**Robotic gait trainer for rehabilitation clinics**

**Who and why**
- Clinics retrain people to walk after stroke or spinal injury. By hand, this takes two or three therapists, who tire within minutes.
- We want a treadmill that carries part of the patient's weight from overhead and guides both legs under power.
- We sell direct to clinics and install with our own technicians: 100 machines a year.

**Patients**
- Up to 135 kg and 1.9 m tall
- Hip to knee 360 to 460 mm; hips 325 to 460 mm wide

**Performance**
- Lift the full 135 kg; relieve up to 75 kg while walking, steady within 50 N through each step
- Guided walking up to 3 km/h; treadmill alone up to 9 km/h
- Hip: 20° back to 40° forward, 35 N·m continuous, 130°/s
- Knee: straight to 70°, 25 N·m continuous, 260°/s
- The pelvis may rise and fall, and moves 35 mm to each side with the overhead support following

**Access and safety**
- An attendant pushes a wheelchair up to 580 mm wide on from the floor
- Hand support on both sides, 1,350 N in all
- A therapist sits beside each leg, 1,000 N each
- On a power cut, staff can lower and free the patient by hand
- Medical electrical safety to IEC 60601-1

**Room and supply**
- Floor space while walking 3.8 × 2.3 m; ceiling 2.75 m
- Up to 1,150 kg
- 230 V single phase, 2,500 W at most

**Cost**
- Parts and assembly up to €45,000
- Little money for tooling; processes and suppliers are open

The designer's answer:

**What the patient asks of the machine**

Three load cases rule. A lifted patient hangs 135 × 9.81 = 1,324 N on the overhead support. A walking patient needs up to 75 kg of steady pull while the body bobs about 20 mm each way. Each leg needs torque at the ends of its swing, where a linkage is weakest. The wheelchair needs a clear way in from behind, so nothing fixed may stand there.

**A column beside the way in**

A column on the centre line, 410 mm wide, would block the ramp. A portal needs a second post, which shuts in the left therapist. I put one column behind the patient's right side, turned 38°, with a boom whose rope hangs 783 mm from the column's face.

The column is a D-shaped shell of 6.35 mm S235, 410 × 245 mm. Counting only 150 mm of each side wall, the lifted patient gives 1,324 × 858 / 47,600 = 24 MPa, before the small slots in one wall. The shell has room for winch, springs and electronics, and its front opens for service. The rope hangs over the belt, inside the levelling feet.

The ramp rises 160 mm over 1,920, or 1 in 12. A 135 kg patient in a 25 kg chair then pulls back with 160 × 9.81 / 12 = 131 N. At 1 in 7 it would be 224 N, and the chair could run away from a weaker attendant. With this ramp the machine is 4.2 m long, so the ramp's outer 370 mm, about 5 kg, are held on a ledge by two star knobs, and lift off for walking.

**Lifting with a winch, relieving with springs**

The winch drum winds the rope at a radius of 42 mm: 1,324 × 0.042 = 56 N·m, against the gearmotor's 75.

For relief, a 75 kg counterweight is simple. But moved 20 mm each way at 1.5 steps a second, its inertia adds 75 × 1.78 = 133 N. Two tension springs on a moving pulley do better. Each has 7 mm wire, 45 coils and 3.27 N/mm. Stretched by 251 mm they pull 820 N each, and over two falls of rope this gives 820 N, or 84 kg. The rope feels 2 × 3.27 / 4 = 1.6 N/mm, so the bob changes the pull by 33 N each way. A self-locking actuator sets the preload. A fast 800 N ball screw actuator corrects the rest by up to 400 N at the rope.

A fully lifted patient overcomes the springs, and the carriage is then drawn up against two polyurethane buffers.

**Carrying the leg units**

The leg units must follow the body up and down and also swing out of the wheelchair's way. A vertical slide on the gate would carry their weight about 800 mm in front of it. With plain bushes 200 mm apart and friction of 0.15, it would resist with 2 × 0.15 × 800 / 200 = 1.2 times their weight, and jam. I use a parallelogram with 450 mm arms on pinned bushes, held up by a lockable 1,300 N gas spring. It sets the hips 745 to 1,385 mm above the belt. The whole hangs on a gate hinged to the column.

For sideways motion, the pelvis turns 4° each way about an axis 572 mm behind the hips, which shifts them by 40 mm. One rotary servo does this: 137 N·m / 0.572 m = 240 N. The pulley at the boom's end rides on rails and shifts 40 mm with it. The leg cuffs slide on their rods, so that the standing foot can stay put.

**Slim hips and knees**

A motor lying across the hip axis is the obvious drive. For hips 460 mm wide, the leg's middle is 299 mm out. With 35 mm of sway, a 124 mm motor and a gearbox of about 50 mm would reach 508 mm, past the handrail's inner side at 473 even when the rail is swung out. So the hip's motor lies fore and aft behind the joint, and the knee's along the thigh. An 18:27 belt turns a ball nut, and a 5 mm lead screw pulls a lever of 80 mm at the hip or 60 mm at the knee.

At 85 % efficiency the rated 0.405 N·m gives 0.405 × 1.5 × 2π / 0.005 × 0.85 = 649 N. The working lever shrinks to 60 mm at full hip extension and 45 mm at the straight knee, which leaves 39 and 29 N·m. The screw runs at 316 mm/s, so hip and knee reach at least 226 and 301°/s at rated motor speed.

At its 282 N·m peak, the hip's 22 mm square 7075 arm sees about 165 MPa at its dowel holes. There is no brake in the legs: ball screws can be driven backwards, so staff can move a limb without power.

**Treadmill, rails and seats**

The 1.5 kW servomotor gives 9.5 × 52/18 = 27 N·m at the front roller, or 508 N at the belt. A 135 kg patient at a friction of 0.2 needs 265 N. At 1,500 rpm the belt runs at 10.6 km/h.

Each handrail is a 35 × 5 mm tube of 42CrMo4. With 675 N at its far end, 971 mm from its head, it sees 210 MPa, about half the steel's yield even when annealed. Rails and seats slide on posts and clamp by lever, so no tools are needed between patients.

**Making 100 a year inside the cost**

The cost aim rules out dies and injection moulds. The frame is laser-cut plate, bent sheet and sawn tube, welded; most of its pivot bores are finished after welding, as heat draws them out of line. The drive covers are vacuum-formed ABS, which asks for 3° of draft and rounded edges. Hips and knees share one spine, plate, axle and screw drive, so those pieces are made in batches of hundreds. Load cells, actuators, bearings, gas springs and the belt motor are bought.

**Power and cables**

An isolating transformer feeds the belt inverter and a 1,500 W, 48 V supply. The stops cut belt and legs, while brakes hold winch and relief drive.

A trunk runs through the right beam into the column; one cable follows the gate to the pelvis, where two boards drive the legs. A leg motor draws about 5 A, and 27 A at its peak, so each lead has a 1.5 mm² core and two contacts. The screen's cables run in a hose.

**Assembly and service**

The base is welded, then takes deck, rollers and belt as one unit. The relief unit is built on its backplate and goes into the column through its open front. Boom, ramp and side covers, gate, pelvis and legs follow, then rails and desk, wiring and the other covers, and last the harness. For service, the springs, their actuators and the fixed pulley come out through the column's front. The hood's top lifts off round the screen's post.

**Check against the brief**

- Lift 135 kg: met by the winch's rating; the proof load is to be tested.
- Height 1.9 m: headroom met, as the raised spreader stands 2,037 mm above the belt; the harness's fit on the tallest is to be tested.
- Hip to knee: met, 350 to 470 mm for 360 to 460. Hip width: met, 292 to 512 mm for 325 to 460.
- Relief 75 kg: met, 84 kg. Steadiness: 33 N each way from the springs alone; friction and control are to be tested.
- Guided 3 km/h: joint speeds met, 226 and 301°/s for 130 and 260; walking is to be tested. Belt alone: met, 10.6 km/h for 9.
- Joint range: met, hip 25° back to 45° forward for 20 and 40, knee 0 to 80° for 70. Torque: 39 and 29 N·m for 35 and 25 at the worst angles, met at the motors' rating; their warming under the covers is to be tested.
- Pelvis: 40 mm each way for 35, met, with the rope following; free rise and fall on the gas spring is to be tested.
- Wheelchair: met; for a 580 mm chair the belt is 620 mm wide and the seat pads stand 584 mm apart, and the ramp rises 1 in 12. Its outer part must lie in place before a chair goes on or off.
- Hand support: to be tested; the tubes are strong enough, but the collars' grip and the posts' seats on the beams are unproven, and must be worked out first. Seats: at most 83 MPa in the post with the load on the pad's inner edge, against a yield of 235; the clamp's grip on a raised seat is to be tested.
- Freeing without power: a pull knob lowers the patient, and the gate opens by hand; to be tested. Before it opens, staff must pull out the thigh cuffs, widen the hips, slide the back pad home, fold the legs and raise the unit. With longer thighs than the 370 mm drawn, or a higher rail, the left rail must also be lowered.
- Floor space: length missed by about 40 mm, at 3.84 × 2.0 m while walking, with the ramp's outer part lifted off. The screen's hose loops 100 mm out in front of the hood, and must be led closer. The open gate sweeps beyond it.
- Ceiling: met, 2.46 m under 2.75. Mass: about 1,000 kg expected of 1,150 allowed, to be weighed.
- 2,500 W: depends on the controls never running belt and legs at full power together, as 1,500 + 1,500 W before losses is too much; this limit must be built into them, and is to be tested.
- IEC 60601-1: to be tested.
- Cost: not costed; parts and assembly have yet to be priced against the €45,000. Sheet work, shared joints and formed covers serve it.

Two more weak spots: the knee cables bend to a radius of about 40 mm, tight for a moving 7.5 mm cable, which usually asks for 56. The loop must be widened or a cable rated for 40 mm chosen, and their life is to be tested. The desk sinks an estimated 6 mm under 300 N on its corner; whether cheek or beam gives most has to be worked out, and that piece stiffened.

design.py (build123d, millimetres) builds the pieces and their assembly, and ends with product, the parts list, where each made piece names the folder of its shop programs. Its other words: bodies: what moves as one, the first standing still; joins: how the copies of a body hold; joints: a tree, each at 0 in the pose drawn; stops: copies that meet at the end of a range; loops: pins that close a linkage; couples: gears, screws, belts and cables; followers: pushed along until they touch; springs: their two ends; cables: drawn only; order: each copy with the way it comes from, and how far; show: about six seconds of the product at work; carries: the load of its use; yearly: how many are made in a year; spec: the ratings, loads, sizes and flows of such a product; drives: what moves each axis; tools: tool points with their payload; harnesses: wires and cables with their ends, holds and runs, cut to length. Part 1 of 7:

FILE: design.py
"""Robotic gait rehabilitation trainer: treadmill, column and boom with rope unloading, and two powered leg orthoses on a gate.
The patient faces -y, +x is the patient's left, and the rope hangs at x = y = 0."""

from contextlib import contextmanager
from math import acos, asin, atan2, cos, degrees, hypot, pi, radians, sin, sqrt, tan

from build123d import *


def polar(r, angle, centre=(0, 0)):
    return centre[0] + r * cos(radians(angle)), centre[1] + r * sin(radians(angle))


def ring(d, count, start=0, centre=(0, 0)):
    return [polar(d / 2, start + 360 * k / count, centre) for k in range(count)]


def grid(us, vs):
    return [(u, v) for u in us for v in vs]


# Stock: sheet gauges, inch plate, threads
GA20, GA16, GA14, GA11 = 0.91, 1.52, 1.9, 3.04
PLATE5, PLATE6, PLATE8, PLATE10, PLATE13, PLATE16, PLATE19 = 4.76, 6.35, 7.94, 9.53, 12.7, 15.88, 19.05
PITCH = {3: 0.5, 4: 0.7, 5: 0.8, 6: 1, 8: 1.25, 10: 1.5, 12: 1.75, 16: 2}
CLEAR = {3: 3.4, 4: 4.5, 5: 5.5, 6: 6.6, 8: 9, 10: 11, 12: 13.5, 16: 17.5}
HEAD = {"ISO4762": {3: (5.5, 3, 2.5), 4: (7, 4, 3), 5: (8.5, 5, 4), 6: (10, 6, 5), 8: (13, 8, 6), 10: (16, 10, 8), 12: (18, 12, 10), 16: (24, 16, 14)},
        "ISO7380": {3: (5.7, 1.65, 2), 4: (7.6, 2.2, 2.5), 5: (9.5, 2.75, 3), 6: (10.5, 3.3, 4), 8: (14, 4.4, 5)}}  # across, high, key
WASHER = {4: (4.3, 9, 0.8), 6: (6.4, 12, 1.6), 8: (8.4, 16, 1.6), 10: (10.5, 20, 2), 16: (17, 30, 3)}
NUT = {8: (13, 6.8, 2.4), 10: (16, 8.4, 3), 16: (24, 14.8, 4.8)}  # flats, high, nylon collar
SUNK = 2.24  # a countersunk head, over its thread
TIGHT, BUSH_OVER = 0.03, 0.05  # a dowel's hole is under size, a bush over size
FIT_UP = 0.1  # gap at a weld
SIDES = {"right": -1, "left": 1}
# Index plungers: thread and its length, hexagon and its height, pin and its travel, knob and its top
PLUNGERS = {"Plunger": (10, 15, 12, 5, 5, 5, 21, 23), "Rail catch": (12, 15, 14, 6, 8, 8, 36, 38), "Latch": (16, 26, 19, 8, 10, 12, 31, 37)}
PLUNGERS["Stay"] = PLUNGERS["Latch"]
LATCH_SPACER = 3  # picked at assembly, so that the latch clears the gate by 2
T_SLOT, T_NUT = 12, (11.7, 18, 7)  # DIN 508: its tongue, its square head, and the height of each

# Base and treadmill
BASE_TOP, BASE_HALF, BASE_REAR = 40, 478, 670
BEAM_X, BEAM_W, BEAM_H, BEAM_WALL, BEAM_FRONT = 425, 100, 120, 6, -920
BEAM_TOP = BASE_TOP + BEAM_H
SKIRT_Z, COVER_OUT, COVER_IN, COVER_LIP = 50, 480, 322, 178
COVER_SCREWS, COVER_PIN_Y, COVER_SEAM, PIN_WASHER = (-250, 150, 520, 562), -600, 548, 1.5
BELT_TOP, BELT_W, BELT_T = 170, 620, 2.7
ROLLER_D, ROLLER_WALL, ROLLER_HALF, ROLLER_Y = 108, 4, 315, (-1000, 510)
ROLLER_Z = BELT_TOP - BELT_T - ROLLER_D / 2
PILLOW_X, PILLOW_H, PILLOW_HOLES = 344, 33.3, (-47.5, 47.5)  # UCP204 pillow block
PILLOW_HALF, PILLOW_FOOT, PILLOW_RING, PILLOW_GRUB = 63.5, 14, (-12.7, 18.3), 13.5
TAKE_UP, TAKE_UP_RAIL, TAKE_UP_BAR, JACK_Z, JACK_LUG = 10, (-75, 82), (-60, 72), 27, 12  # each way, and 4 more in the pillow blocks' slots
DECK_Y, DECK_HALF, DECK_T, DECK_BARS, DECK_SCREWS, MOUNT_X = -245, 685, 25, (-560, 0, 560), (-250, 0, 250), 345
SLIDER_T = 2  # waxed phenolic face of the deck
DECK_Z = BELT_TOP - BELT_T - SLIDER_T - DECK_T
MOUNT_Z = DECK_Z - 12 - 30
TREAD_PULLEYS, TREAD_SPAN, TREAD_X = (131, 44.5), 256.3, 381  # HTD 8M, 52 and 18 teeth, belt 800 long
TREAD_MOTOR = (355, ROLLER_Y[0] - TREAD_SPAN)
TREAD_FEET = grid((-200, -60), (-85, 85))
HOOD_HALF, HOOD_FRONT, HOOD_TOP, HOOD_R, HOOD_SEAM = 500, -1610, 285, 85, -1288
HOOD_BROW, HOOD_CHEEK, HOOD_REAR = -960, -885, -832
DOOR, DOOR_SCREWS, STAY_Z = (62, 318, 88, 275), (80, 300), 169
HOOD_CORNER, HOOD_GAP = (DOOR[1], -1460), 0.8  # the top parts here, and lifts off past the screen's post and hose
HOOD_LUGS, HOOD_FEET_Y, HOOD_SCREW_IN = ((-290, 290), (-1430, -1000)), (-1500, -1060), 20  # along the front, and along each side
HOOD_RIB_Y, HOOD_RIB = -1330, 30
HATCH, HATCH_SCREWS = (-1280, -927, 65, 265), (-1262, -945)  # over the treadmill's drive belt
BUTTONS, BEZEL_T = ((-1372, 218), (-1463, 218)), 5
INLET, INLET_HOLE = (-1400, 110), (62, 34)
FEET = grid((-415, 415), (-1440, -1110)) + grid((-300, 300), (-480, 560))
SEAT_Y, SEAT_X, SEAT_TOP, SEAT_PAD = -722, 552, 345, (265, 215, 45)
SEAT_SCREWS, SEAT_BLOCK, SEAT_LEVER_Z = grid((-32, 32), (49, 77)), (40, 110, 46), 212
SEAT_POST, SEAT_POST_TOP, SEAT_RISE = (25, 40), 288, 50
RAMP_START, RAMP_END, RAMP_BAR_Y, RAMP_SCREWS = (552, 160), 2472, 640, (-360, 360)  # it rises 1 in 12
RAMP_HALF, RAMP_NECK, KERB_H = 380, (318, 140), 35  # it narrows to the belt between the side covers
RAMP_ANGLE = degrees(atan2(RAMP_START[1], RAMP_END - RAMP_START[0]))
RAMP_LENGTH = hypot(RAMP_START[1], RAMP_END - RAMP_START[0])
RAMP_SPLIT = 1550  # along the slope; the toe beyond it lifts off for walking
RAMP_SPLIT_Y, TOE_KNOBS = RAMP_START[0] + RAMP_SPLIT * cos(radians(RAMP_ANGLE)), grid((-350, 350), [RAMP_SPLIT + 15])  # beside the wheels' lane
# Units in the drive bay: middle, then size along x, y and z
BAY = {"Isolating transformer": ((140, -1465), (230, 200, 150)), "Power supply": ((-255, -1490), (230, 125, 65)),
       "Belt inverter": ((-60, -1230), (110, 170, 175)), "Controller": ((-320, -1220), (190, 150, 70))}
# Posts
POST_D, POST_WALL, STEM_D = 80, 5, 50
RAIL_POST_Y, RAIL_POST_TOP = 620, 680
POST_DOWEL, POST_KEY = (0, -25), (12, 8)  # they keep post and stem from turning; key steel to DIN 6880
KEY_BACK = sqrt((POST_D / 2 - POST_WALL) ** 2 - (POST_KEY[0] / 2) ** 2)
KEY_SCREWS, KEY_SCREW_HOLE, KEY_SCREW_SUNK = range(45, 466, 60), 6.4, 0.6  # through the post's back
COLLAR_H, COLLAR_SPIGOT, COLLAR_SLIT, COLLAR_LEVER, COLLAR_SCREWS = 22, 25, 5, (35, 18), (155, 205)
SCREEN_POST, SCREEN_POST_TOP = (415, -1525), 845
HOSE_HOLE, BEAM_WAY = (350, -1572), (380, -20)
EARTHS = {"mains": (310, -1450), "transformer": (345, -1490), "hood": (425, -1335), "top": (-50, -1578)}
EARTH_TAB, TOP_EARTH_TAB = (HOOD_HALF - GA14 - 12, -1335, 200), (-120, -1560, HOOD_TOP - GA14 - 12)
RING_T, LOCK_WASHER = 1, 0.6
# Column: its frame lies in the middle of the inner face, with x along the boom
COLUMN_YAW, ROPE_REACH, ROPE_Y = -38, 783, -90
COLUMN = Rot(0, 0, COLUMN_YAW) * Pos(-ROPE_REACH, -ROPE_Y)
COLUMN_HALF, COLUMN_DEEP, COLUMN_R, COLUMN_LIP, COLUMN_TOP = 205, 245, 95, 36, 2200
FLANGE_BOLTS = grid((-45, -125), (-160, 160)) + grid([-205], (-80, 0, 80)) + [(-45, 0)]  # eight M16
FOOT_STAY, COLUMN_FEET = (130, -140), grid((-175,), (-115, 115))

COLUMN_FOOT, NECK_Z, BOOM_HALF, BOOM_UNDER, TOP, THROAT_R = 45, 2125, 213, 2335, 2460, 100
NECK_STRIP = ((0, 0), (1.5, 0), (BOOM_HALF - COLUMN_HALF, COLUMN_TOP - NECK_Z - 2), (0, COLUMN_TOP - NECK_Z - 2))
WALL_Y, PANEL_HALF, PANEL_T, PANEL_SCREW_Y = PLATE6 - COLUMN_HALF, 192, 4, 181
PANELS = {"Lower panel": ((166, 1011), (215, 600, 975)), "Upper panel": ((1017, NECK_Z - 3), (1055, 1580, 2085))}  # heights, screws
SCALE_SLOTS = ((-132, 1596, 1759), (-108, 1642, 1713), (-132, 1148, 1494))
RELEASE_KNOB, HAND_CONTROL, DESK_LEVER, FOOT_GLANDS = (-68, 1138), (-55, 1335), (-74, 843), ((-88, 105), (-52, 105))
# Cheek and slide straddle the column's wall, on two keys that run in its slots
DESK_KEYS, DESK_KEY, DESK_KEY_SCREWS, DESK_RANGE = grid((-125, -85), [987]), (16, 50, 7), (-15, 15), (-35, 35)
DESK_SCREWS = [(x, z + dz) for x, z in DESK_KEYS for dz in DESK_KEY_SCREWS]
BACK_GLAND, DESK_GLAND, LATCH_GLAND, SENSOR_GLAND, STATION_WAY = (45, 935), (-95, 790), (-60, 1230), (-95, 1275), (-110, 900)
STATION, STATION_SCREWS = (-46, 1160), grid((-60, 60), [0])  # second emergency stop and reset, over the desk
RELEASE_STROKE, RELEASE_ROD = 25, 34
# Boom and head, in the product's frame
HEAD_LEFT, HEAD_RIGHT, HEAD_FRONT, HEAD_WING, HEAD_REAR, HEAD_R = -305, 140, -80, 60, 570, 32
BOOM_FLOOR, LID_UNDER = BOOM_UNDER + PLATE6, TOP - GA11
NEAR_ARM, FAR_ARM = 492, 618.5
LID_POSTS = [(-270, -30), (25, 275), (25, 535), (-330, 560), (-520, 340), (-60, 370)]
NOSE_HALF, NOSE_FRONT, NOSE_UNDER, NOSE_REAR = 140, -138, 2298, 150
ROPE_SLOT, FAIRLEAD_SCREWS = ((-55, 0), (55, 0)), grid((-82, 82), [0])
BOOM_PANEL, BOOM_PANEL_SCREWS, CHEEK_SCREW = (115, 485), grid((135, 300, 465), (-PANEL_SCREW_Y, PANEL_SCREW_Y)), (-35, 2424)
CORD, CORD_HOLE = (0, 440), 24
# Rope, winch and relief unit, in the column's frame
ROPE_D, PULLEY_D, AXLE_REACH, PULLEY_BEARING = 8, 120, 40, 15
BACK_X, BACK_HALF, BACK_Z, RIB_Z, RIB_SCREWS = -150, 166, (140, 2100), (170, 720, 1970), (-140, 140)
ROPE_X, RELIEF_Y = BACK_X + AXLE_REACH, ROPE_Y + PULLEY_D / 2
FIXED_PULLEY, TOP_PULLEY_Z = (RELIEF_Y + PULLEY_D, 2050), BOOM_FLOOR + 43
GUARD_Z, GUARD_GAP, GUARD_FINGERS = AXLE_REACH + PULLEY_BEARING / 2 + 2 * WASHER[16][2], 2, (-45, 0, 45)
PRELOAD_Z, RELIEF_Z, PRELOAD_TRAVEL, RELIEF_TRAVEL, SHIFT_TRAVEL = 1134, 1778, 100, 60, 40
# A lifted patient draws the relief carriage against two buffers. Its drive stands that much high that it has 22 of stroke left there
SPRING_PLATE, RELIEF_STOP, RELIEF_BUFFER, RELIEF_DRIVE_RISE = 25, 48, 40, 10
CYLINDER_SEAT = 22
GUIDE_Y, GUIDE_Z, SPRING_Y, SPRING_HOOK = 115, (1000, RELIEF_Z + SPRING_PLATE + RELIEF_STOP + RELIEF_BUFFER + 12), 67, 35
SPRING_LENGTH, SPRING_D, SPRING_WIRE = RELIEF_Z - PRELOAD_Z - SPRING_PLATE - 2 * SPRING_HOOK, 62, 7
SPRING_COILS, SPRING_FREE = 45, 398  # the pair pulls the rope with up to 84 kg
POINTER_AT, PRELOAD_POINTER, RELIEF_POINTER = (22, -125), (5, 180, 60, 10), (5, 135, 60, 10)  # diameter, two legs, bend radius
SCALE_AT, SCALE_TICKS = (-123, 1160), range(0, 321, 16)
DRUM_D, DRUM_BARREL, DRUM_FLANGE, WINCH_Y, WINCH_Z = 84, 74, 120, 78, 270  # one layer of 7.3 turns
PRESSER_AT, PRESSER_HALF, PRESSER_SCREWS = (WINCH_Y + DRUM_BARREL - 21, WINCH_Z - (DRUM_D - ROPE_D) / 2), 29, grid((-18, 18), [-14])
# The spreader rises 195, and the winch also takes in what the relief carriage pays out under a lifted patient.
# Its limit switch ends there; an empty spreader that meets the nose sooner only stretches the relief springs.
HEADROOM = 195
WINCH_X, LIFT_RANGE = ROPE_X + DRUM_D / 2, (-HEADROOM - 2 * RELIEF_STOP, 840)
WINCH_RANGE = [int(360 * length / (pi * DRUM_D)) for length in LIFT_RANGE]
WINCH_FEET, BRAKE_ROD = grid((-110, 10), (-78, 78)), (-17, -28, 280)
STOP_BOARD, STOP_BOARD_AT = (150, 220), (-85, 575)
SOCKET_PEGS = grid((-8.02, 8.02), [-3.18])  # of a Mega-Fit 2 x 2 header
MOTOR_SOCKET_PEGS = grid([3.18], (-10.87, 10.87))  # of a Mega-Fit 2 x 3 header, with its rows along y
STOP_SOCKETS = {"shift": (-48, -97), "relief": (-24, -97), "preload": (0, -97), "pelvis": (24, -97), "winch": (48, -97), "supply": (-58, -17),
                "desk": (-64, -41), "stop": (63, -21), "hand": (63, -37), "link": (-63, -59), "torque off": (-65, -78), "station": (-60, 95)}
# The two rails are staggered along their travel, so that their blocks take the couple of rope and drive as side forces
SHIFT_RAILS, SHIFT_RAIL_HOLES, SHIFT_BLOCK_HOLES, SHIFT_BLOCK_SEAT = ((20, -50), (-120, 135)), (-60, 0, 60), grid((-13, 13), (-13, 13)), 22
SHIFT_DRIVE, ROD_COUPLING, RAIL_SEAT, CARRIAGE_T, CARRIAGE_BACK = (-85, 200), 32, 5, 30, -115
CARRIAGE_Z = RAIL_SEAT + 24
# Gate
GATE_HINGE, GATE_YAW, GATE_OPEN, GATE_Z, GATE_ARM_Z = (-770, 880), 6, 150, (502, 1168), (620, 1115)
GATE_PIN_R, STAY_ANGLE, GATE_STOP_ANGLE, LATCH_R, GATE_ROOM = 58, 165, 345, 320, 6
GATE_OVERRUN = 1  # past the latch and past the stay, so that their pins drop before the stop is met
LATCH_Z, KEEPER_H = GATE_Z[1] + GATE_ROOM + PLATE19, GATE_Z[1] - GATE_ARM_Z[1] - 30
KEEPER_HALF, KEEPER_TOE, KEEPER_LEAD, GATE_SENSOR = 15, -48, 20, (-32, -4)  # the ramp's foot and angle, and the sensor's place beside the latch
KEEPER_X = (GATE_SENSOR[0] - 10, 16)

UPRIGHT_HALF, UPRIGHT_Y, UPRIGHT_Z = 75, (-148, 62), (540, 1325)
GATE_ARM_END = (-UPRIGHT_HALF - GATE_HINGE[0]) / cos(radians(GATE_YAW))
# Parallelogram
HIP_Z, SWAY_Y, SWAY = 996, 572, 4  # 4 degrees about this axis shift the hips 40 sideways
ARM_LENGTH, ARM_DROOP, ARM_RANGE, ARM_GAP, ARM_SECTION, ARM_BOSS = 450, 25, (-12, 80), 170, (60, 50, 4), (28, 5)
ARM_BOSS_X, CARRIER_PIN, CARRIER_Y, CARRIER_Z = 66.8, (68, -81), (-38, 105), (-118, 148)
REAR_PIN = polar(ARM_LENGTH, ARM_DROOP, (SWAY_Y + CARRIER_PIN[0], HIP_Z + CARRIER_PIN[1]))
ARM_STOPS = [polar(ARM_SECTION[1] / 2 + 8, turn + ARM_DROOP - lift, polar(out, 180 + ARM_DROOP - lift)) for lift, out, turn in zip(ARM_RANGE, (70, 80), (270, 90))]
# The gas spring's eye hangs under the upper arm, so that its lever follows the weight's over the whole lift
STRUT_X, STRUT_EYE, STRUT_FOOT, STRUT_LENGTH, STRUT_STROKE = 49, (-190, -55), (-28, 580), 835, 300
STRUT_LEVER, STRUT_LEVER_SCREWS, STRUT_LEVER_SWING = (15, 960), grid((-22, 22), [0]), 20
STRUT_HEAD = polar(STRUT_EYE[1], 90 + ARM_DROOP, polar(STRUT_EYE[0], ARM_DROOP, (0, REAR_PIN[1] + ARM_GAP)))
# Pelvis
LEG_X = 255  # the carriages' travel gives 290 to 510 between the hip pads
PELVIS_HALF, PELVIS_Y, PELVIS_Z = 154, (305, 445), (-120, 150)
SLIDE_BARS, TIE_BAR, WIDTH_SCREW, BAR_HALF = ((356, 115), (356, -85)), (412, 115), (356, 66), 314  # their ends stay out at every width
HANDWHEEL_LENGTH = 52  # with its handle, which the sway carries past the rail head
PADDLE_SCREWS = grid((339, 373), (-24, 24))
SIDE_X = PELVIS_HALF - PLATE19 / 2
LID_SCREWS, FRONT_SCREWS, REAR_SCREWS = (grid((-SIDE_X, SIDE_X), row) for row in ((328, 385, 432), (-100, 20, 90), (-90, 60)))
BACK_RODS, BACK_ROD_LENGTH, BACK_SCREWS, BACK_PAD_Y = grid([0], (30, 86)), 150, grid((-18, 18), [55]), 162
BACK_POST_Y, BACK_POST_Z, BACK_CLAMP, BACK_LEVER_Z, BACK_SLIT_Z = PELVIS_Y[0] - PLATE6 - 20, (12, 450), 50, 104, 52
SWAY_BOLTS, SWAY_CORE_BOLTS, SWAY_DOWELS, SWAY_DOWEL_DEEP = ring(122, 4, 45), ring(44, 4, 45), ring(44, 2), 18
TOP_COVER_POSTS = grid((-100, 100), (360, 480))
LEG_BOARD, LEG_BOARD_AT = (126, 150), (66, 18)
LEG_SOCKETS = {"in": (-52, -55), "out": (52, -55), "hip": (3, -18), "knee": (3, -52), "hip sensors": (-26, 20), "knee sensors": (22, 18), "sway": (50, 30)}
PELVIS_GLANDS, PELVIS_GLAND_Y, SWAY_CABLE_HOLE = {"bus": 0, "knee": 55, "hip": 90}, 325, (-50, 384)
UPRIGHT_GLAND, UPRIGHT_WAY = (0, 360), (-28, 700)
# Hips and knees. A joint's frame has x along its axis and z along its spine; the screw drive lies toward -y
POSE = {"right": (3, 8), "left": (20, 50)}  # hip and knee flexion
HIP_RANGE, KNEE_RANGE = (-25, 45), (0, 80)
THIGH, THIGH_RANGE, SHANK, SHANK_RANGE, INDEX_PITCH = 370, (350, 470), 310, (250, 400), 10
HIP_EYE, KNEE_EYE, TRUNNION = polar(80, -70), polar(60, 140), (-49, 172)
BAR, SPINE_X, SPINE_Y, SPINE_END, BOSS_X = 22, 26.5, 22, 250, 14
PLATE_X = SPINE_X + PLATE6
SPINE_ROW, SPINE_SCREWS, SPINE_DOWEL, PLUNGER_Z, THIGH_ROD = 16.5, (55, 135, 205, 240), (-11.1, 190), 222, (19, 100)
CHANNEL, HIP_DOWELS, HIP_TOP_SCREWS = BAR + 0.2, grid([0], (75, 165)), grid([19], (150, 222))
HIP_ARM_HALF = CHANNEL / 2 + 0.02
COVER_X, COVER_WALL, COVER_EDGE, COVER_POSTS, SENSOR_EARS = 44, 2, 16, ((-2, 64), (-48, 200)), ((0, -21), (0, 21))
THIGH_COVER = ((33, -60, 45), (33, 295, 22), (-144, 295, 56), (-158, 130, 300), (-108, -60, 75))
HIP_COVER = ((38, -38, 24), (38, 305, 24), (-150, 305, 48), (-150, 122, 40), (-52, 66, 25), (-48, -38, 30))
RIM_GAP, COVER_WASHER = 0.3, 1
KNEE_BOSS, HIP_BOSS, SEAM_SCREWS = (-42, 0), (-62, 140), (190, 45)
LEVER_LAND = (-50, 14, THIGH_ROD[1] - 26, THIGH_ROD[1] + 26, 14)
# Screw drive, from its trunnion: ball screw 12 x 5, belt HTD 5M with 27 and 18 teeth
SCREW_LEAD, SCREW_END, NUT_PULLEYS, MOTOR_SPAN, BELT_Z, HOUSING_Z = 5, 212, (41.8, 27.5), 55.8, -39, (-26, 9)
HOUSING_SCREWS, MOTOR_SCREWS, LEG_MOTOR_D, FORK_END, SENSOR_END = grid((-21, 21), (-19, 19)), ring(42, 4, 45), 50, 38, 58
TRUNNION_SCREW_X, FORK_GROOVE, HOUSING_X = 22, 10.1, SPINE_X - 1.1
# At the hips a guard shuts off nut and belt, and a bellows sheathes the screw from there to the force sensor
HIP_GUARD_Z, HIP_GUARD_LEAN, HIP_GUARD_SCREW, BELLOWS, BELLOWS_CUFF = -58, -10, (19, 84), (26, 48, 6), 43  # the bellows: inside, outside, folds
# Shank and cuffs
SHANK_HALF, SHANK_END, SHANK_ROD_Z, GUIDE_MIDDLE, LEVER_Y = (12, 22), -232, -130, -210, 16
# The shank link's head and the shutters at its sides are round about the knee, and fill the cover's slot at every angle: no gap there takes a finger
KNEE_SHUTTER, KNEE_SHUTTER_FROM, KNEE_HEAD_R, KNEE_SLOT = 62, 156, 32, (-28, 21, 30)
SHUTTER_T, SHUTTER_SCREWS = 16, [polar(38, angle) for angle in (175, 215)]
GUIDE_HALF = GUIDE_MIDDLE - SHANK_END
SLIDER_STOP = SHANK_RANGE[1] + GUIDE_MIDDLE + GUIDE_HALF + HEAD["ISO4762"][4][0] / 2
LIFTER_Z = -106
GUIDE_SCREWS, ANKLE_SCREWS, LIFTER_SCREWS = grid((-16.5, 16.5), (-16, 16)), grid([0], (-12, 12)), grid((-10, 10), [LIFTER_Z])
CUFF_INBOARD, CUFF_R, CUFF_Z, CUFF_SCREWS = 129, {"Thigh cuff": 63, "Calf cuff": 49, "Ankle cuff": 39}, (20, 85), grid([0], (38, 68))
CUFF_PAD, CUFF_WIDER, CUFF_BEHIND = 6, 19, 26  # the last two: half width and rod, beyond the shell's radius
CUFF_ROD = (12, 140, 200, 24)  # side of the square, fore and aft, inward, bend radius
# Each cuff slides sideways on its rod, so that the stance foot stays put while the pelvis sways over it
HOLDER_HALF, CUFF_LINER, CUFF_OUTWARD = 28, (15, 20), {THIGH_ROD[0]: 0, 0: 12}  # the last by the rod's place in its link
CUFF_STOPS = {x: x + CUFF_INBOARD - HOLDER_HALF - out - HEAD["ISO4762"][4][0] / 2 for x, out in CUFF_OUTWARD.items()}
ROD_WAY = CUFF_ROD[0] + 0.3  # round a bright-drawn bar, h11
LIFTER_BAR, LIFTER_BAR_LENGTH, SLING_HALF, SLING_DROP = (-146, -70), 168, 52, 66
LIFTER_KNOB, LIFTER_DOWEL = (-86, LIFTER_Z), (-44, LIFTER_Z)
STRAP_LOOP, RING_DROP, LIFTER_SPRING = (-11, -135), 20, 66

# Handrails, screen, desk and harness
RAIL_STEM, RAIL_HEAD_Z, RAIL_Z, RAIL_ARM, RAIL_SOCKET = (518, 1121), 1065, 1095, 190, 100
RAIL_RANGE = (BEAM_TOP + PLATE16 + 20 - RAIL_STEM[0], RAIL_POST_TOP - COLLAR_SPIGOT - RAIL_STEM[0])
RAIL_BEND_Y, RAIL_LEAN, RAIL_SWING, RAIL_CATCH_R, RAIL_STOP_R = -345, 34, 6, 165, 60  # swung out, a rail stands 65 further from the hip
RAIL_STOP_HOLE, RAIL_BORE = 16, 35.32  # the second is a drill of 1 25/64 inch
RAIL_OVERRUN = round(2 * degrees(asin((RAIL_STOP_HOLE - 8) / 4 / RAIL_STOP_R)) - RAIL_SWING / 2, 2)  # past each notch, 2.4 at the catch
HANDRAIL = (35, RAIL_POST_Y - RAIL_BEND_Y - RAIL_ARM + RAIL_SOCKET, 350, 110, 56, 5)  # diameter, two legs, radius, angle, wall
RAIL_SPRING, RAIL_SPRING_STROKE, RAIL_SPRING_Z = 1045, 470, BEAM_TOP + PLATE16 + WASHER[16][2] + 16
SCREEN_YAW, SCREEN_Z, SCREEN_SIZE, SCREEN_BACK, SCREEN_STEM, KNUCKLE_X, YOKE_Y = -11, 1732, (830, 476), (630, 410), (820, 1375), 40, 22
SCREEN_HOSE_X, SCREEN_SOCKET_Z = -110, -60
SCREEN_GUIDE, SCREEN_SPRING, SCREEN_SPRING_STROKE, SCREEN_SPRING_Z = 60, 790, 300, BASE_TOP + PLATE16 + WASHER[16][2] + 16
SCREEN_RANGE = (SCREEN_SPRING_Z + SCREEN_SPRING - SCREEN_SPRING_STROKE + SCREEN_GUIDE - SCREEN_STEM[0], SCREEN_POST_TOP - COLLAR_SPIGOT - SCREEN_STEM[0])
VESA, KNUCKLE_SCREWS = grid((-100, 100), (-100, 100)), (25, 70)  # VESA 200, M6
DESK_Z, DESK_BEND, DESK_SLOPE, DESK_Y = 885, -430, 38, (WALL_Y - DESK_KEY[2], 65)
DESK_MIDDLE = sum(DESK_Y) / 2
DESK_BEAM, DESK_BEAM_AT = 40, 90  # under the slope
DESK_SPRING, DESK_SPRING_STROKE, DESK_SPRING_Z, DESK_LUG = 290, 100, (570, 810), 55
COMPUTER_SCREWS, MONITOR_SCREWS = grid((-585, -455), (DESK_MIDDLE - 100, DESK_MIDDLE + 100)), grid((55, 155), (-50, 50))  # VESA 100, M4
SPREADER_Z, SPREADER_HALF, HANGER_X, HOOK_Y, HOOK_Z, HOOK_LENGTH = 2012, 232, 180, 62, -140, 96
ROPE_BOLT_Z, LINK_LENGTH, LINK_ROOM = 50, 38, 7  # the bar hangs 34 above its strap seats, and levels itself
EYE_Z = ROPE_BOLT_Z - 9
STRAP_PIN, STRAP_PIN_Z, STRAP_PIN_SCREWS, STRAP_SLOT = (12, 72), 10, (-29.5, 29.5), (46, 32)
HANGER_LAP, HANGER_EYE = 70, 30  # the sewn length of each tail, and the eye below it
HANGER_LEG = hypot(HOOK_Y, STRAP_PIN_Z - HOOK_Z)
HANGER_LEAN = degrees(atan2(HOOK_Y, STRAP_PIN_Z - HOOK_Z) - asin((STRAP_PIN[0] / 2 - 4) / HANGER_LEG))
VEST, VEST_Z, BUCKLE_Z, RISER_LEAN = (170, 110, 4), (-962, -742), (-872, -828), 11
GROIN_X, GROIN_DROP, RISER_BENDS = 40, 140, (-30, -470)
GROIN_BUCKLE_Z, GROIN_SLOT, ADJUSTER_Z = -35, 25, -150
RISER_SLOPE = (VEST[1] - HOOK_Y - 4) / (RISER_BENDS[0] - RISER_BENDS[1])

# Cables across
BUS_D, GLAND_D, TWIN_D, TWIN_TIE, LEAD_D, HOSE_D, MOUNT_H = 10, 7.5, 12.7, 11, 4.8, 20, 3.6
HOSE_WAY = ((*HOSE_HOLE, 205), (*HOSE_HOLE, 350), (322, -1575, 500), (330, -1588, 680), (472, -1588, 708), (472, -1700, 698), (350, -1700, 692), (368, -1590, 735))

# ---- Sketches and features that the pieces are built from ----


def outline(*corners):
    """A sketch through corners (u, v) or (u, v, radius)."""
    points, runs = [Vector(c[0], c[1]) for c in corners], []
    for k, corner in enumerate(corners):
        here = points[k]
        if len(corner) < 3 or not corner[2]:
            runs.append([here])
            continue
        back, on = (points[k - 1] - here).normalized(), (points[(k + 1) % len(points)] - here).normalized()
        half = acos(back.dot(on)) / 2
        leg = corner[2] / tan(half)
        runs.append([here + back * leg, here + (back + on).normalized() * corner[2] * (1 / sin(half) - 1), here + on * leg])
    edges = []
    for run, following in zip(runs, runs[1:] + runs[:1]):
        if len(run) == 3:
            edges.append(Edge.make_three_point_arc(*run))
        if (run[-1] - following[0]).length > 1e-5:
            edges.append(Edge.make_line(run[-1], following[0]))
    return Face(Wire(edges))


def rect(u0, u1, v0, v1, r=0):
    return outline((u0, v0, r), (u1, v0, r), (u1, v1, r), (u0, v1, r))


def centred(size, r):
    return rect(-size[0] / 2, size[0] / 2, -size[1] / 2, size[1] / 2, r)


def disc(d, centre=(0, 0)):
    return Face(Wire.make_circle(d / 2, Plane((*centre, 0))))


def slot(a, b, width):
    length, angle = hypot(b[0] - a[0], b[1] - a[1]), degrees(atan2(b[1] - a[1], b[0] - a[0]))
    return Pos(*a) * Rot(0, 0, angle) * rect(-width / 2, length + width / 2, -width / 2, width / 2, width / 2)


def hexagon(flats):
    return outline(*ring(flats / cos(pi / 6), 6))


def folded(t, *corners):
    """The section of a bent sheet: one face runs through the corners (u, v, inner radius), the sheet lies to its left."""
    points = [Vector(c[0], c[1]) for c in corners]
    ways = [(b - a).normalized() for a, b in zip(points, points[1:])]
    near, far = [], []
    for corner, point, before, after in zip(corners, points, ways[:1] + ways, ways + ways[-1:]):
        across = point + Vector(0, 0, 1).cross(before + after) * (t / (1 + before.dot(after)))
        radii = (0, 0) if len(corner) < 3 else (corner[2] + t, corner[2]) if before.cross(after).Z > 0 else (corner[2], corner[2] + t)
        near.append((point.X, point.Y, radii[0]))
        far.append((across.X, across.Y, radii[1]))
    return outline(*near, *far[::-1])


def laid(axis, sketch, level):
    """The sketch across an axis: u and v are the two other axes in the order x, y, z."""
    return {"x": Plane.YZ.offset(level), "y": Plane.XZ.offset(-level), "z": Plane.XY.offset(level)}[axis].location * sketch


def pad(axis, sketch, start, end, mode=Mode.ADD):
    sketches = sketch if isinstance(sketch, list) else [sketch]
    extrude([laid(axis, s, start) for s in sketches], end - start, dir=[float(axis == a) for a in "xyz"], mode=mode)


def pocket(axis, sketch, start, end):
    pad(axis, sketch, start, end, Mode.SUBTRACT)


def trim(axis, sketch, start, end):
    pad(axis, sketch, start, end, Mode.INTERSECT)


def holes(axis, spots, d, start, end):
    pocket(axis, [disc(d, spot) for spot in spots], start, end)


def tapped(axis, spots, d, mouth, end):
    """Blind threads, drilled three pitches deeper."""
    holes(axis, spots, d, mouth, end)
    holes(axis, spots, round(d - PITCH[d] + 0.01, 1), end, end + 3 * PITCH[d] * (1 if end > mouth else -1))


def countersunk(axis, spots, d, face):
    """Holes for countersunk screws, in a face that looks against the axis."""
    for spot in spots:
        k = "xyz".index(axis)
        with Locations(Plane((*spot[:k], face, *spot[k:]), z_dir=[-float(axis == a) for a in "xyz"])):
            CounterSinkHole(CLEAR[d] / 2, SUNK * d / 2, 15, 90)


def box_tube(axis, w, h, wall, start, end):
    pad(axis, rect(-w / 2, w / 2, -h / 2, h / 2, 2 * wall), start, end)
    pocket(axis, rect(wall - w / 2, w / 2 - wall, wall - h / 2, h / 2 - wall, wall), start, end)


def turned(*corners, mode=Mode.ADD):
    """A revolve about z through corners (diameter, z) or (diameter, z, radius)."""
    revolve(Plane.XZ.location * outline(*[(c[0] / 2, *c[1:]) for c in corners]), Axis.Z, mode=mode)


def sleeve(bore, d, start, end):
    with BuildPart() as piece:
        turned((bore, start), (d, start), (d, end), (bore, end))
    return piece.part


def flanged(bore, d, length, flange, thick):
    """A flanged bush: the flange stands on z = 0, the shank points to -z."""
    with BuildPart() as piece:
        turned((bore, -length), (d, -length), (d, 0), (flange, 0), (flange, thick), (bore, thick))
    return piece.part


def dome(sketch, height, edge, draft=3):
    """A drafted body on z = 0 with a rounded top edge: cushions, and the two faces of a formed cover."""
    with BuildPart() as piece:
        extrude(sketch if sketch.normal_at().Z > 0 else -sketch, height, taper=draft)
        fillet(piece.faces().sort_by(Axis.Z)[-1].edges(), edge)
    return piece.part


def inset(sketch, wall):
    return Face(sketch.outer_wire().offset_2d(-wall))


def belt_loop(d1, d2, span, thick, width):
    """A closed belt round a wheel at the origin and one at -span along y."""
    with BuildPart() as piece:
        lean = 90 - degrees(acos((d1 - d2) / 2 / span))
        for grow, mode in ((thick, Mode.ADD), (0, Mode.SUBTRACT)):
            big = [polar(d1 / 2 + grow, a) for a in (-lean, 90, 180 + lean)]
            small = [polar(d2 / 2 + grow, a, (0, -span)) for a in (180 + lean, 270, -lean)]
            edges = [Edge.make_three_point_arc(*big), Edge.make_line(big[2], small[0]), Edge.make_three_point_arc(*small), Edge.make_line(small[2], big[0])]
            pad("z", Face(Wire(edges)), -width / 2, width / 2, mode)
    return piece.part


# ---- Standard parts ----


def make_standard(name):
    """Screws, nuts, washers, clips and dowels, by their standard and size."""
    norm, size = name.split()
    d, length = [*map(float, size.lstrip("M").split("x")), 0][:2]
    with BuildPart() as piece:
        if norm in HEAD:
            across, high, key = HEAD[norm][d]
            crown = [(across, high, d / 10)] if norm == "ISO4762" else [(across, 0.2 * high), (0.7 * across, high, d / 2)]
            turned((0, -length), (d, -length), (d, 0), (across, 0), *crown, (0, high))
            pocket("z", hexagon(key), 0.4 * high, high)
        elif norm == "ISO4026":
            pad("z", disc(d), -length, 0)
            pocket("z", hexagon(d / 2), -d / 2, 0)
        elif norm == "ISO10642":
            turned((0, -length), (d, -length), (d, (1 - SUNK) * d / 2), (SUNK * d, 0), (0, 0))
            pocket("z", hexagon(HEAD["ISO7380"][d][2]), -0.4 * d, 0)
        elif norm == "ROD":
            pad("z", disc(d), -length, 0)
        elif norm == "WOOD":
            turned((0, -length), (d, d - length), (d, -d / 2), (2 * d, 0), (0, 0))
        elif norm in ("ISO4032", "ISO7040"):
            flats, high, collar = NUT[d]
            pad("z", hexagon(flats), 0, high)
            if norm == "ISO7040":
                pad("z", disc(flats - 1), high, high + collar)
            holes("z", [(0, 0)], d, 0, high + collar)
        elif norm == "DIN6799":
            add(sleeve(d, 2 * d, 0, 1))
            pocket("z", rect(0, d, 0.5 - d / 2, d / 2 - 0.5), 0, 1)
        elif norm == "ISO7089":
            add(sleeve(*WASHER[d][:2], 0, WASHER[d][2]))
        else:
            turned((0, 0), (d - 1, 0), (d, 0.5), (d, length - 0.5), (d - 1, length), (0, length))
    return piece.part


def clamping_lever(d, reach, hub, high, length):
    with BuildPart() as piece:
        turned((0, -reach), (d, -reach), (d, 0), (hub - 1, 0), (hub, high, 3), (0, high))
        pad("y", outline((0, high - 12), (length + 1, high, 2), (length, high + 6, 2), (0, high - 2)), -d / 2 - 1, d / 2 + 1)
    return piece.part


def make_clamp_lever():
    return clamping_lever(6, 20, 14, 24, 45)


def make_post_lever():
    return clamping_lever(8, 40, 18, 32, 78)


def make_slot_nut():
    """Its head bears on z = 0, and its tongue stands above."""
    tongue, side, high = T_NUT
    with BuildPart() as piece:
        pad("z", centred((side, side), 0), -high, 0)
        pad("z", centred((side, tongue), 0), 0, high)
        holes("z", [(0, 0)], 8, -high, high)
    return piece.part


def make_star_knob():
    with BuildPart() as piece:
        turned((0, -16), (6, -16), (6, 0), (12, 0), (12, 5), (25, 7), (25, 14, 2), (0, 14))
        holes("z", ring(29, 6), 9, 0, 14)
    return piece.part


def plunger_body(name):
    d, length, flats, high, pin, travel, *_ = PLUNGERS[name]
    with BuildPart() as piece:
        pad("z", disc(d), -length, 0)
        pad("z", hexagon(flats), 0, high)
        holes("z", [(0, 0)], pin + 0.05, -length, high)
        holes("z", [(0, 0)], pin + 2, -travel - 5, -3)
    return piece.part


def plunger_pin(name):
    _, length, flats, high, pin, travel, knob, top = PLUNGERS[name]
    d, tip, collar = pin - 0.03, -length - travel, -travel - 5
    with BuildPart() as piece:
        turned((0, tip), (pin - 1, tip), (d, tip + 0.5), (d, collar), (pin + 1.9, collar), (pin + 1.9, collar + 2), (d, collar + 2), (d, high),
               (flats, high), (flats, top - 9), (knob, top - 6), (knob, top, 3), (0, top))
    return piece.part


def make_plunger_body():
    return plunger_body("Plunger")


def make_plunger_pin():
    return plunger_pin("Plunger")


def make_rail_catch_body():
    return plunger_body("Rail catch")


def make_rail_catch_pin():
    return plunger_pin("Rail catch")


def make_stay_body():
    return plunger_body("Stay")


def make_stay_pin():
    return plunger_pin("Stay")


def make_latch_body():
    with BuildPart() as piece:
        add(plunger_body("Latch"))
        pad("x", disc(7, (0, 4)), 8, 24)  # the sensor that sees the pin home
    return piece.part


def make_latch_pin():
    return plunger_pin("Latch")


def make_latch_spacer():
    return sleeve(16.2, 24, 0, LATCH_SPACER)


def make_latch_bush():
    return sleeve(10.03, 15.03, -12, 0)


def make_board_spacer():
    with BuildPart() as piece:
        pad("z", hexagon(5.5), 0, 8)
        pad("z", disc(3), -6, 0)
        holes("z", [(0, 0)], 3, 2, 8)
    return piece.part


# ---- Base and treadmill ----


def from_column(x, y, *radius):
    return (*tuple((COLUMN * Pos(x, y)).position)[:2], *radius)


def bay_screws(name):
    length, width, _ = BAY[name][1]
    return grid((-length / 2 - 10, length / 2 + 10), (15 - width / 2, width / 2 - 15))


def hood_places(xs, ys):
    """On the inside of the hood's skirt, with y pointing inward."""
    return [Pos(x, HOOD_FRONT + GA14) for x in xs] + [Pos(side * (HOOD_HALF - GA14), y) * Rot(0, 0, 90 * side) for side, y in grid((-1, 1), ys)]


def hood_screws(xs, ys):
    return [tuple((place * Pos(0, HOOD_SCREW_IN)).position)[:2] for place in hood_places(xs, ys)]


def make_base_plate():
    front, wide, back, side = HOOD_FRONT + 8, HOOD_HALF - 8, 10 - COLUMN_DEEP, COLUMN_HALF - 10
    with BuildPart() as piece:
        pad("z", outline((-wide, front, HOOD_R - 8), (wide, front, HOOD_R - 8), (wide, HOOD_REAR - 16), (BASE_HALF, HOOD_REAR), (BASE_HALF, BASE_REAR, 5),
                         (-BASE_HALF, BASE_REAR), (-BASE_HALF, HOOD_REAR), (-wide, HOOD_REAR - 16)), -PLATE16, 0)
        pad("z", COLUMN * outline((back, -side, 85), (300, -side), (300, side), (back, side, 85)), -PLATE16, 0)
        for seat in (Pos(side * SEAT_X, SEAT_Y) * Rot(0, 0, 90 - 90 * side) for side in SIDES.values()):
            pad("z", seat * rect(-100, -PLATE5 - 1, -65, 65, 5), -PLATE16, 0)
            pocket("z", seat * seat_post_plan(FIT_UP), -PLATE16, 0)
        pocket("z", [rect(-220, 220, y, y + 560, 40) for y in (-860, -170)], -PLATE16, 0)
        holes("z", FEET + [SCREEN_POST] + [from_column(*spot) for spot in FLANGE_BOLTS + COLUMN_FEET], 16, -PLATE16, 0)
        holes("z", [(TREAD_MOTOR[0] + x, TREAD_MOTOR[1] + y) for x, y in TREAD_FEET] + grid(RAMP_SCREWS, [RAMP_BAR_Y]), 8, -PLATE16, 0)
        holes("z", [(middle[0] + x, middle[1] + y) for name, (middle, _) in BAY.items() for x, y in bay_screws(name)] + [*EARTHS.values()], 5, -PLATE16, 0)
        holes("z", hood_screws((), HOOD_FEET_Y), 5, -PLATE16, 0)
    return piece.part


def base_beam(cable_way):
    with BuildPart() as piece:
        box_tube("y", BEAM_W, BEAM_H, BEAM_WALL, BEAM_FRONT, BASE_REAR)
        holes("z", grid([0], COVER_SCREWS), 5, 0, BEAM_H)
        holes("z", [(0, COVER_PIN_Y)], 6, 0, BEAM_H)
        holes("z", [(0, RAIL_POST_Y)], CLEAR[16], 0, BEAM_H)
        holes("z", [(0, RAIL_POST_Y + POST_DOWEL[1])], 10.1, 0, BEAM_H)
        if cable_way:
            holes("x", [BEAM_WAY], 50, -BEAM_W, 0)
    return piece.part


def make_right_beam():
    return base_beam(True)


def make_left_beam():
    return base_beam(False)


def make_bearing_pedestal():
    with BuildPart() as piece:
        pad("y", rect(-20, 20, 0, 40), -65, 65)
        holes("z", grid([0], PILLOW_HOLES), 10, 0, 40)
    return piece.part


def take_up_slots():
    return [(slot((0, y - TAKE_UP), (0, y + TAKE_UP), 11.5), 20, 14) for y in PILLOW_HOLES]


def make_tension_rail():
    with BuildPart() as piece:
        box_tube("y", 40, 40, 5, *TAKE_UP_RAIL)
        for cut in take_up_slots():
            pocket("z", *cut)
    return piece.part


def make_tension_bar():
    """The nut of a rear pillow block. It slides in the tension rail, and a stud draws it back."""
    with BuildPart() as piece:
        pad("y", rect(-10, 10, -8, 8), *TAKE_UP_BAR)
        holes("z", grid([0], PILLOW_HOLES), 10, -8, 8)
        tapped("y", [(0, 0)], 8, TAKE_UP_BAR[1], TAKE_UP_BAR[1] - 13)
    return piece.part


def stay(side, height, d):
    """An upright square bar, tapped in its top."""
    with BuildPart() as piece:
        pad("z", rect(-side / 2, side / 2, -side / 2, side / 2), 0, height)
        tapped("z", [(0, 0)], d, height, height - 14)
    return piece.part


def make_deck_pedestal():
    return stay(40, MOUNT_Z - BASE_TOP, 8)


def make_foot_stay():
    return stay(30, BEAM_H, 5)


def make_hood_stay():
    with BuildPart() as piece:
        pad("z", rect(-15, 15, 0, 40), 0, 150)
        tapped("y", [(0, STAY_Z - BASE_TOP)], 6, 0, 12)
    return piece.part


def make_jack_lug():
    with BuildPart() as piece:
        pad("z", rect(-20, 20, 0, JACK_LUG), 0, 40)
        holes("y", [(0, JACK_Z)], CLEAR[8], 0, JACK_LUG)
    return piece.part


def make_earth_tab():
    with BuildPart() as piece:
        pad("z", rect(0, 12, -10, 10), -10, 10)
        holes("x", [(0, 0)], 5, 0, 12)
    return piece.part


def make_earth_lock_washer():
    return sleeve(5.3, 10, 0, LOCK_WASHER)


def make_ramp_bar():
    """Its slots let the ramp follow the rear roller."""
    with BuildPart() as piece:
        pad("z", rect(-373, 373, -25, 25, 3), 0, PLATE8)
        pocket("z", [slot((x, -TAKE_UP), (x, TAKE_UP), CLEAR[8]) for x in RAMP_SCREWS], 0, PLATE8)
    return piece.part


def seat_post_plan(play=0.0):
    depth, width = SEAT_POST
    return rect(-PLATE5 - depth - play, -PLATE5, -width / 2 - play, width / 2 + play)


def seat_post_slot():
    """The nut's tongue meets its upper end."""
    tongue = T_NUT[1] / 2 - sqrt(T_SLOT ** 2 - T_NUT[0] ** 2) / 2
    return slot((0, SEAT_LEVER_Z - T_NUT[1] / 2), (0, SEAT_LEVER_Z + SEAT_RISE + tongue), T_SLOT), -PLATE5, -PLATE5 - SEAT_POST[0] - 0.5


def make_seat_post():
    """It stands in a notch of the base plate, and is welded from below."""
    with BuildPart() as piece:
        pad("z", seat_post_plan(), BASE_TOP - PLATE16 - 10, SEAT_POST_TOP)
        pocket("x", *seat_post_slot())
    return piece.part


def seat_block_way():
    depth, width = SEAT_POST
    return rect(-width / 2 - 0.3, width / 2 + 0.3, BASE_TOP - 10, BASE_TOP + SEAT_BLOCK[2] + 10), -PLATE5, -PLATE5 - depth - 0.4


def make_seat_block():
    """It closes the bracket's foot round the post, and stands on the base plate when the seat is down."""
    depth, width, high = SEAT_BLOCK
    with BuildPart() as piece:
        pad("x", rect(-width / 2, width / 2, BASE_TOP, BASE_TOP + high), -PLATE5 - depth, -PLATE5)
        pocket("x", *seat_block_way())
        tapped("x", SEAT_SCREWS, 8, -PLATE5, -PLATE5 - 18)
    return piece.part


def make_post_nut():
    with BuildPart() as piece:
        pad("z", rect(-30, 30, -35, 35, 4), -PLATE16, 0)
        holes("z", [(0, 0)], 16, -PLATE16, 0)
    return piece.part


def make_post_foot():
    """The weld fills its chamfer, and is dressed flush."""
    d = POST_D - 2 * POST_WALL - 2 * FIT_UP
    with BuildPart() as piece:
        turned((CLEAR[16], 0), (d - 7, 0), (d, 6), (d, PLATE16), (CLEAR[16], PLATE16))
        holes("z", [POST_DOWEL], 10 - TIGHT, 0, PLATE16)
    return piece.part


def post_tube(length):
    """Cold-drawn cylinder tube with a honed bore."""
    with BuildPart() as piece:
        add(sleeve(POST_D - 2 * POST_WALL, POST_D, 0, length))
        collar_holes(CLEAR[6], length)
    return piece.part


def collar_screws(top):
    return [Rot(0, 0, angle) * Pos(POST_D / 2, 0, top - COLLAR_SPIGOT / 2) * Rot(0, 90, 0) for angle in COLLAR_SCREWS]


def collar_holes(d, top):
    with Locations(*collar_screws(top)):
        Hole(d / 2, 20)

def make_rail_post():
    with BuildPart() as piece:
        add(post_tube(RAIL_POST_TOP - BEAM_TOP))
        with Locations(*[Plane((0, POST_D / 2, z), z_dir=(0, 1, 0)) for z in KEY_SCREWS]):
            CounterSinkHole(KEY_SCREW_HOLE / 2, SUNK * 3 + KEY_SCREW_SUNK, 2 * POST_WALL, 90)
    return piece.part


def make_post_key():
    """Its screws draw its two back edges onto the post's bore."""
    width, depth = POST_KEY
    with BuildPart() as piece:
        pad("z", rect(-width / 2, width / 2, KEY_BACK - depth, KEY_BACK), PLATE16 + 1, RAIL_POST_TOP - BEAM_TOP - COLLAR_SPIGOT - 1)
        holes("y", grid([0], KEY_SCREWS), 6, 0, KEY_BACK)
    return piece.part


def make_screen_post():
    return post_tube(SCREEN_POST_TOP - BASE_TOP)


def make_levelling_foot():
    with BuildPart() as piece:
        turned((0, 0), (60, 0), (60, 10), (30, 16), (16, 16), (16, BASE_TOP - 1), (0, BASE_TOP - 1))
        pad("z", hexagon(24), 16, BASE_TOP - PLATE16)
    return piece.part


def make_roller_tube():
    return sleeve(ROLLER_D - 2 * ROLLER_WALL, ROLLER_D, -ROLLER_HALF, ROLLER_HALF)


def roller_journal(length):
    plug, shoulder = ROLLER_D - 2 * ROLLER_WALL - 0.1, PILLOW_X + PILLOW_RING[0] - ROLLER_HALF
    turned((0, -14), (plug - 2, -14), (plug, -13), (plug, -2), (28, -2), (28, shoulder), (20, shoulder), (20, length - 1), (18, length), (0, length))


def make_roller_journal():
    with BuildPart() as piece:
        roller_journal(48)
    return piece.part


def journal_flat():
    return rect(-14, 14, 54, 88), 10, 8.5


def make_drive_journal():
    with BuildPart() as piece:
        roller_journal(80)
        pocket("x", *journal_flat())
    return piece.part


def make_pillow_block():
    with BuildPart() as piece:
        pad("z", rect(-19, 19, -PILLOW_HALF, PILLOW_HALF, 8), -PILLOW_H, PILLOW_FOOT - PILLOW_H)
        pad("x", disc(64), -10, 10)
        holes("x", [(0, 0)], 28.3, -19, 19)
        holes("x", [(0, 0)], 38.1, -5.05, 5.05)
        pocket("z", [slot((0, y - 2.5), (0, y + 2.5), 13) for y in PILLOW_HOLES], -PILLOW_H, 0)
    return piece.part


def make_pillow_insert():
    with BuildPart() as piece:
        pad("x", disc(28.2), *PILLOW_RING)
        pad("x", disc(38), -5, 5)
        holes("x", [(0, 0)], 20.02, *PILLOW_RING)
        holes("z", [(PILLOW_GRUB, 0)], 6, 0, 15)
    return piece.part


def make_deck():
    with BuildPart() as piece:
        pad("z", rect(-ROLLER_HALF, ROLLER_HALF, -DECK_HALF, DECK_HALF), 0, DECK_T)
        holes("z", grid(DECK_SCREWS, DECK_BARS), 3.5, 0, 20)
    return piece.part


def make_slider_sheet():
    with BuildPart() as piece:
        pad("z", rect(-ROLLER_HALF, ROLLER_HALF, -DECK_HALF, DECK_HALF), 0, SLIDER_T)
    return piece.part


def make_deck_bar():
    with BuildPart() as piece:
        pad("x", rect(-20, 20, 0, 12), -MOUNT_X - 20, MOUNT_X + 20)
        holes("z", grid((-MOUNT_X, MOUNT_X), [0]), CLEAR[8], 0, 12)
        with Locations(*[(x, 0, 12) for x in DECK_SCREWS]):
            CounterSinkHole(CLEAR[5] / 2, 5, counter_sink_angle=90)
    return piece.part


def make_rubber_mount():
    with BuildPart() as piece:
        turned((0, -12), (8, -12), (8, 0), (40, 0), (40, 30), (8, 30), (8, 20), (0, 20))
    return piece.part


def make_walking_belt():
    return belt_loop(ROLLER_D, ROLLER_D, ROLLER_Y[1] - ROLLER_Y[0], BELT_T, BELT_W)


def toothed_pulley(d, width, bore, flat, hub=0, flanges=True):
    """A bought pulley, plain at the tips of its teeth, with a flat in its bore."""
    half = width / 2  # its teeth, and those of its belt, are left off
    with BuildPart() as piece:
        pad("z", disc(d), -half - 1, half + 1)
        for side in (-1, 1) if flanges else ():
            pad("z", disc(d + 4), side * half, side * (half + 1))
        if hub:
            pad("z", disc(bore + 6), half, half + 1 + hub)
        pocket("z", (disc(bore + 0.04) & rect(-bore, flat, -bore, bore)).face(), -half - 1, half + 1 + hub)
    return piece.part


def make_roller_pulley():
    return toothed_pulley(TREAD_PULLEYS[0], 22, 20, 8.5)


def make_belt_motor_pulley():
    return toothed_pulley(TREAD_PULLEYS[1], 22, 19, 8)


def make_treadmill_drive_belt():
    return belt_loop(*TREAD_PULLEYS, TREAD_SPAN, 2.2, 20)


def make_belt_motor():
    foot = BASE_TOP - ROLLER_Z
    with BuildPart() as piece:
        pad("x", rect(-65, 65, -65, 65, 25), -240, 0)
        pad("x", disc(100), -285, -240)
        pad("z", rect(-220, -40, -100, 100, 6), foot, foot + 10)
        pad("z", rect(-230, -160, -35, 35, 5), 65, 100)
        pocket("z", [slot((x, y - 5), (x, y + 5), CLEAR[8]) for x, y in TREAD_FEET], foot, foot + 10)
        holes("x", [(0, 0)], 25.1, -60, 0)
    return piece.part


def make_belt_motor_shaft():
    with BuildPart() as piece:
        turned((0, -60), (25, -60), (25, 14), (19, 14), (19, 40), (0, 40))
        pocket("z", rect(8, 12, -12, 12), 14, 40)
    return piece.part


def bay_unit(name):
    length, width, height = BAY[name][1]
    with BuildPart() as piece:
        pad("z", rect(-length / 2 - 20, length / 2 + 20, -width / 2, width / 2, 4), 0, 2)
        pad("z", rect(-length / 2, length / 2, -width / 2, width / 2, 4), 2, height)
        holes("z", bay_screws(name), CLEAR[5], 0, 2)
    return piece.part


def make_isolating_transformer():
    return bay_unit("Isolating transformer")


def make_power_supply():
    return bay_unit("Power supply")


def make_belt_inverter():
    return bay_unit("Belt inverter")


def make_controller():
    return bay_unit("Controller")


def side_cover(front, rear):
    outer, inner = COVER_OUT - BEAM_X, COVER_IN - BEAM_X
    pad("y", folded(GA14, (outer, SKIRT_Z - BEAM_TOP), (outer, GA14, 2.5), (inner + GA14, GA14, 2.5), (inner + GA14, COVER_LIP - BEAM_TOP)), front, rear)
    holes("z", [(0, y) for y in COVER_SCREWS if front < y < rear], 6, 0, GA14)


def make_left_side_cover():
    """It ends ahead of the post, and lifts off alone."""
    with BuildPart() as piece:
        side_cover(HOOD_REAR + 2, COVER_SEAM - 1)
        holes("z", [(0, COVER_PIN_Y)], 7, 0, GA14)
    return piece.part


def make_left_end_cover():
    with BuildPart() as piece:
        side_cover(COVER_SEAM, BASE_REAR + 2)
        holes("z", [(0, RAIL_POST_Y)], POST_D + 2, 0, GA14)
    return piece.part


def mirrored(part):
    with BuildPart() as piece:
        add(part)
        mirror(about=Plane.YZ, mode=Mode.REPLACE)
    return piece.part


def make_right_side_cover():
    with BuildPart() as piece:
        add(mirrored(make_left_side_cover()))
        pocket("x", rect(BEAM_WAY[0] - 25, BEAM_WAY[0] + 45, -BEAM_TOP, -55, 8), BEAM_X - COVER_OUT, BEAM_X - COVER_OUT + 3)  # cable way
    return piece.part


def make_right_end_cover():
    return mirrored(make_left_end_cover())


def make_pin_washer():
    return sleeve(6.4, 34, 0, PIN_WASHER)


def make_cover_pin():
    with BuildPart() as piece:
        turned((0, -11), (4.6, -11), (6, -10.3), (6, -2), (4.6, -2), (4.6, 0), (24, 0), (24, 22), (20, 24), (0, 24))
    return piece.part


def make_foot_cover():
    with BuildPart() as piece:
        pad("x", folded(GA14, (COLUMN_HALF, GA14), (-COLUMN_HALF, GA14, 2.5), (-COLUMN_HALF, SKIRT_Z - BEAM_TOP)), 1, 259)
        pocket("z", COLUMN.inverse() * rect(-COVER_OUT - 0.5, 0, 0, 900), -BEAM_TOP, GA14)
        holes("z", [FOOT_STAY], 6, 0, GA14)
    return piece.part


def make_hood_front():
    bend = HOOD_R - GA14
    with BuildPart() as piece:
        pad("z", folded(GA14, (-HOOD_HALF, HOOD_SEAM), (-HOOD_HALF, HOOD_FRONT, bend), (HOOD_HALF, HOOD_FRONT, bend), (HOOD_HALF, HOOD_SEAM)), SKIRT_Z, HOOD_TOP - GA14)
        pocket("y", rect(DOOR[0] + 38, DOOR[1] - 38, DOOR[2] + 10, DOOR[3] - 10, 6), HOOD_FRONT, HOOD_FRONT + 3)
        holes("y", grid(DOOR_SCREWS, [STAY_Z]), 7, HOOD_FRONT, HOOD_FRONT + 3)
        holes("x", BUTTONS, 22.3, -HOOD_HALF, 3 - HOOD_HALF)  # 22 mm push buttons to IEC 60947
        pocket("x", Pos(*INLET) * centred(INLET_HOLE, 1), HOOD_HALF - 3, HOOD_HALF)  # IEC 60320 C20 inlet module
    return piece.part


def hood_side(opened):
    with BuildPart() as piece:
        pad("x", outline((HOOD_SEAM + FIT_UP, SKIRT_Z), (HOOD_REAR, SKIRT_Z), (HOOD_REAR, BEAM_TOP + 3), (HOOD_CHEEK, HOOD_TOP - GA14, 2.5), (HOOD_SEAM + FIT_UP, HOOD_TOP - GA14)), -GA14 / 2, GA14 / 2)
        if opened:
            holes("x", grid(HATCH_SCREWS, [STAY_Z]), 7, -1, 1)
            pocket("x", rect(HATCH[0] + 38, HATCH[1] - 38, HATCH[2] + 10, HATCH[3] - 10, 6), -1, 1)
    return piece.part


def make_right_hood_side():
    return hood_side(False)


def make_left_hood_side():
    return hood_side(True)


def make_hood_top():
    under = HOOD_TOP - GA14
    with BuildPart() as piece:
        pad("z", outline((-HOOD_HALF, HOOD_FRONT, HOOD_R), (HOOD_HALF, HOOD_FRONT, HOOD_R), (HOOD_HALF, HOOD_BROW - 10), (-HOOD_HALF, HOOD_BROW - 10)), under, HOOD_TOP)
        pad("x", folded(GA14, (HOOD_BROW - 10, under), (HOOD_BROW, under, 2.5), (HOOD_REAR - 10, COVER_LIP)), 2 - COVER_IN, COVER_IN - 2)
        for side in (-1, 1):
            pad("x", folded(GA14, (HOOD_BROW - 10, under), (HOOD_CHEEK, under, 2.5), (HOOD_REAR, BEAM_TOP + 3)), side * COVER_IN, side * HOOD_HALF)
        pocket("z", rect(HOOD_CORNER[0] - HOOD_GAP, 2 * HOOD_HALF, 2 * HOOD_FRONT, HOOD_CORNER[1] + HOOD_GAP, 10 + HOOD_GAP), under, HOOD_TOP)
        holes("z", hood_screws(*HOOD_LUGS), 6.5, under, HOOD_TOP)
    return piece.part
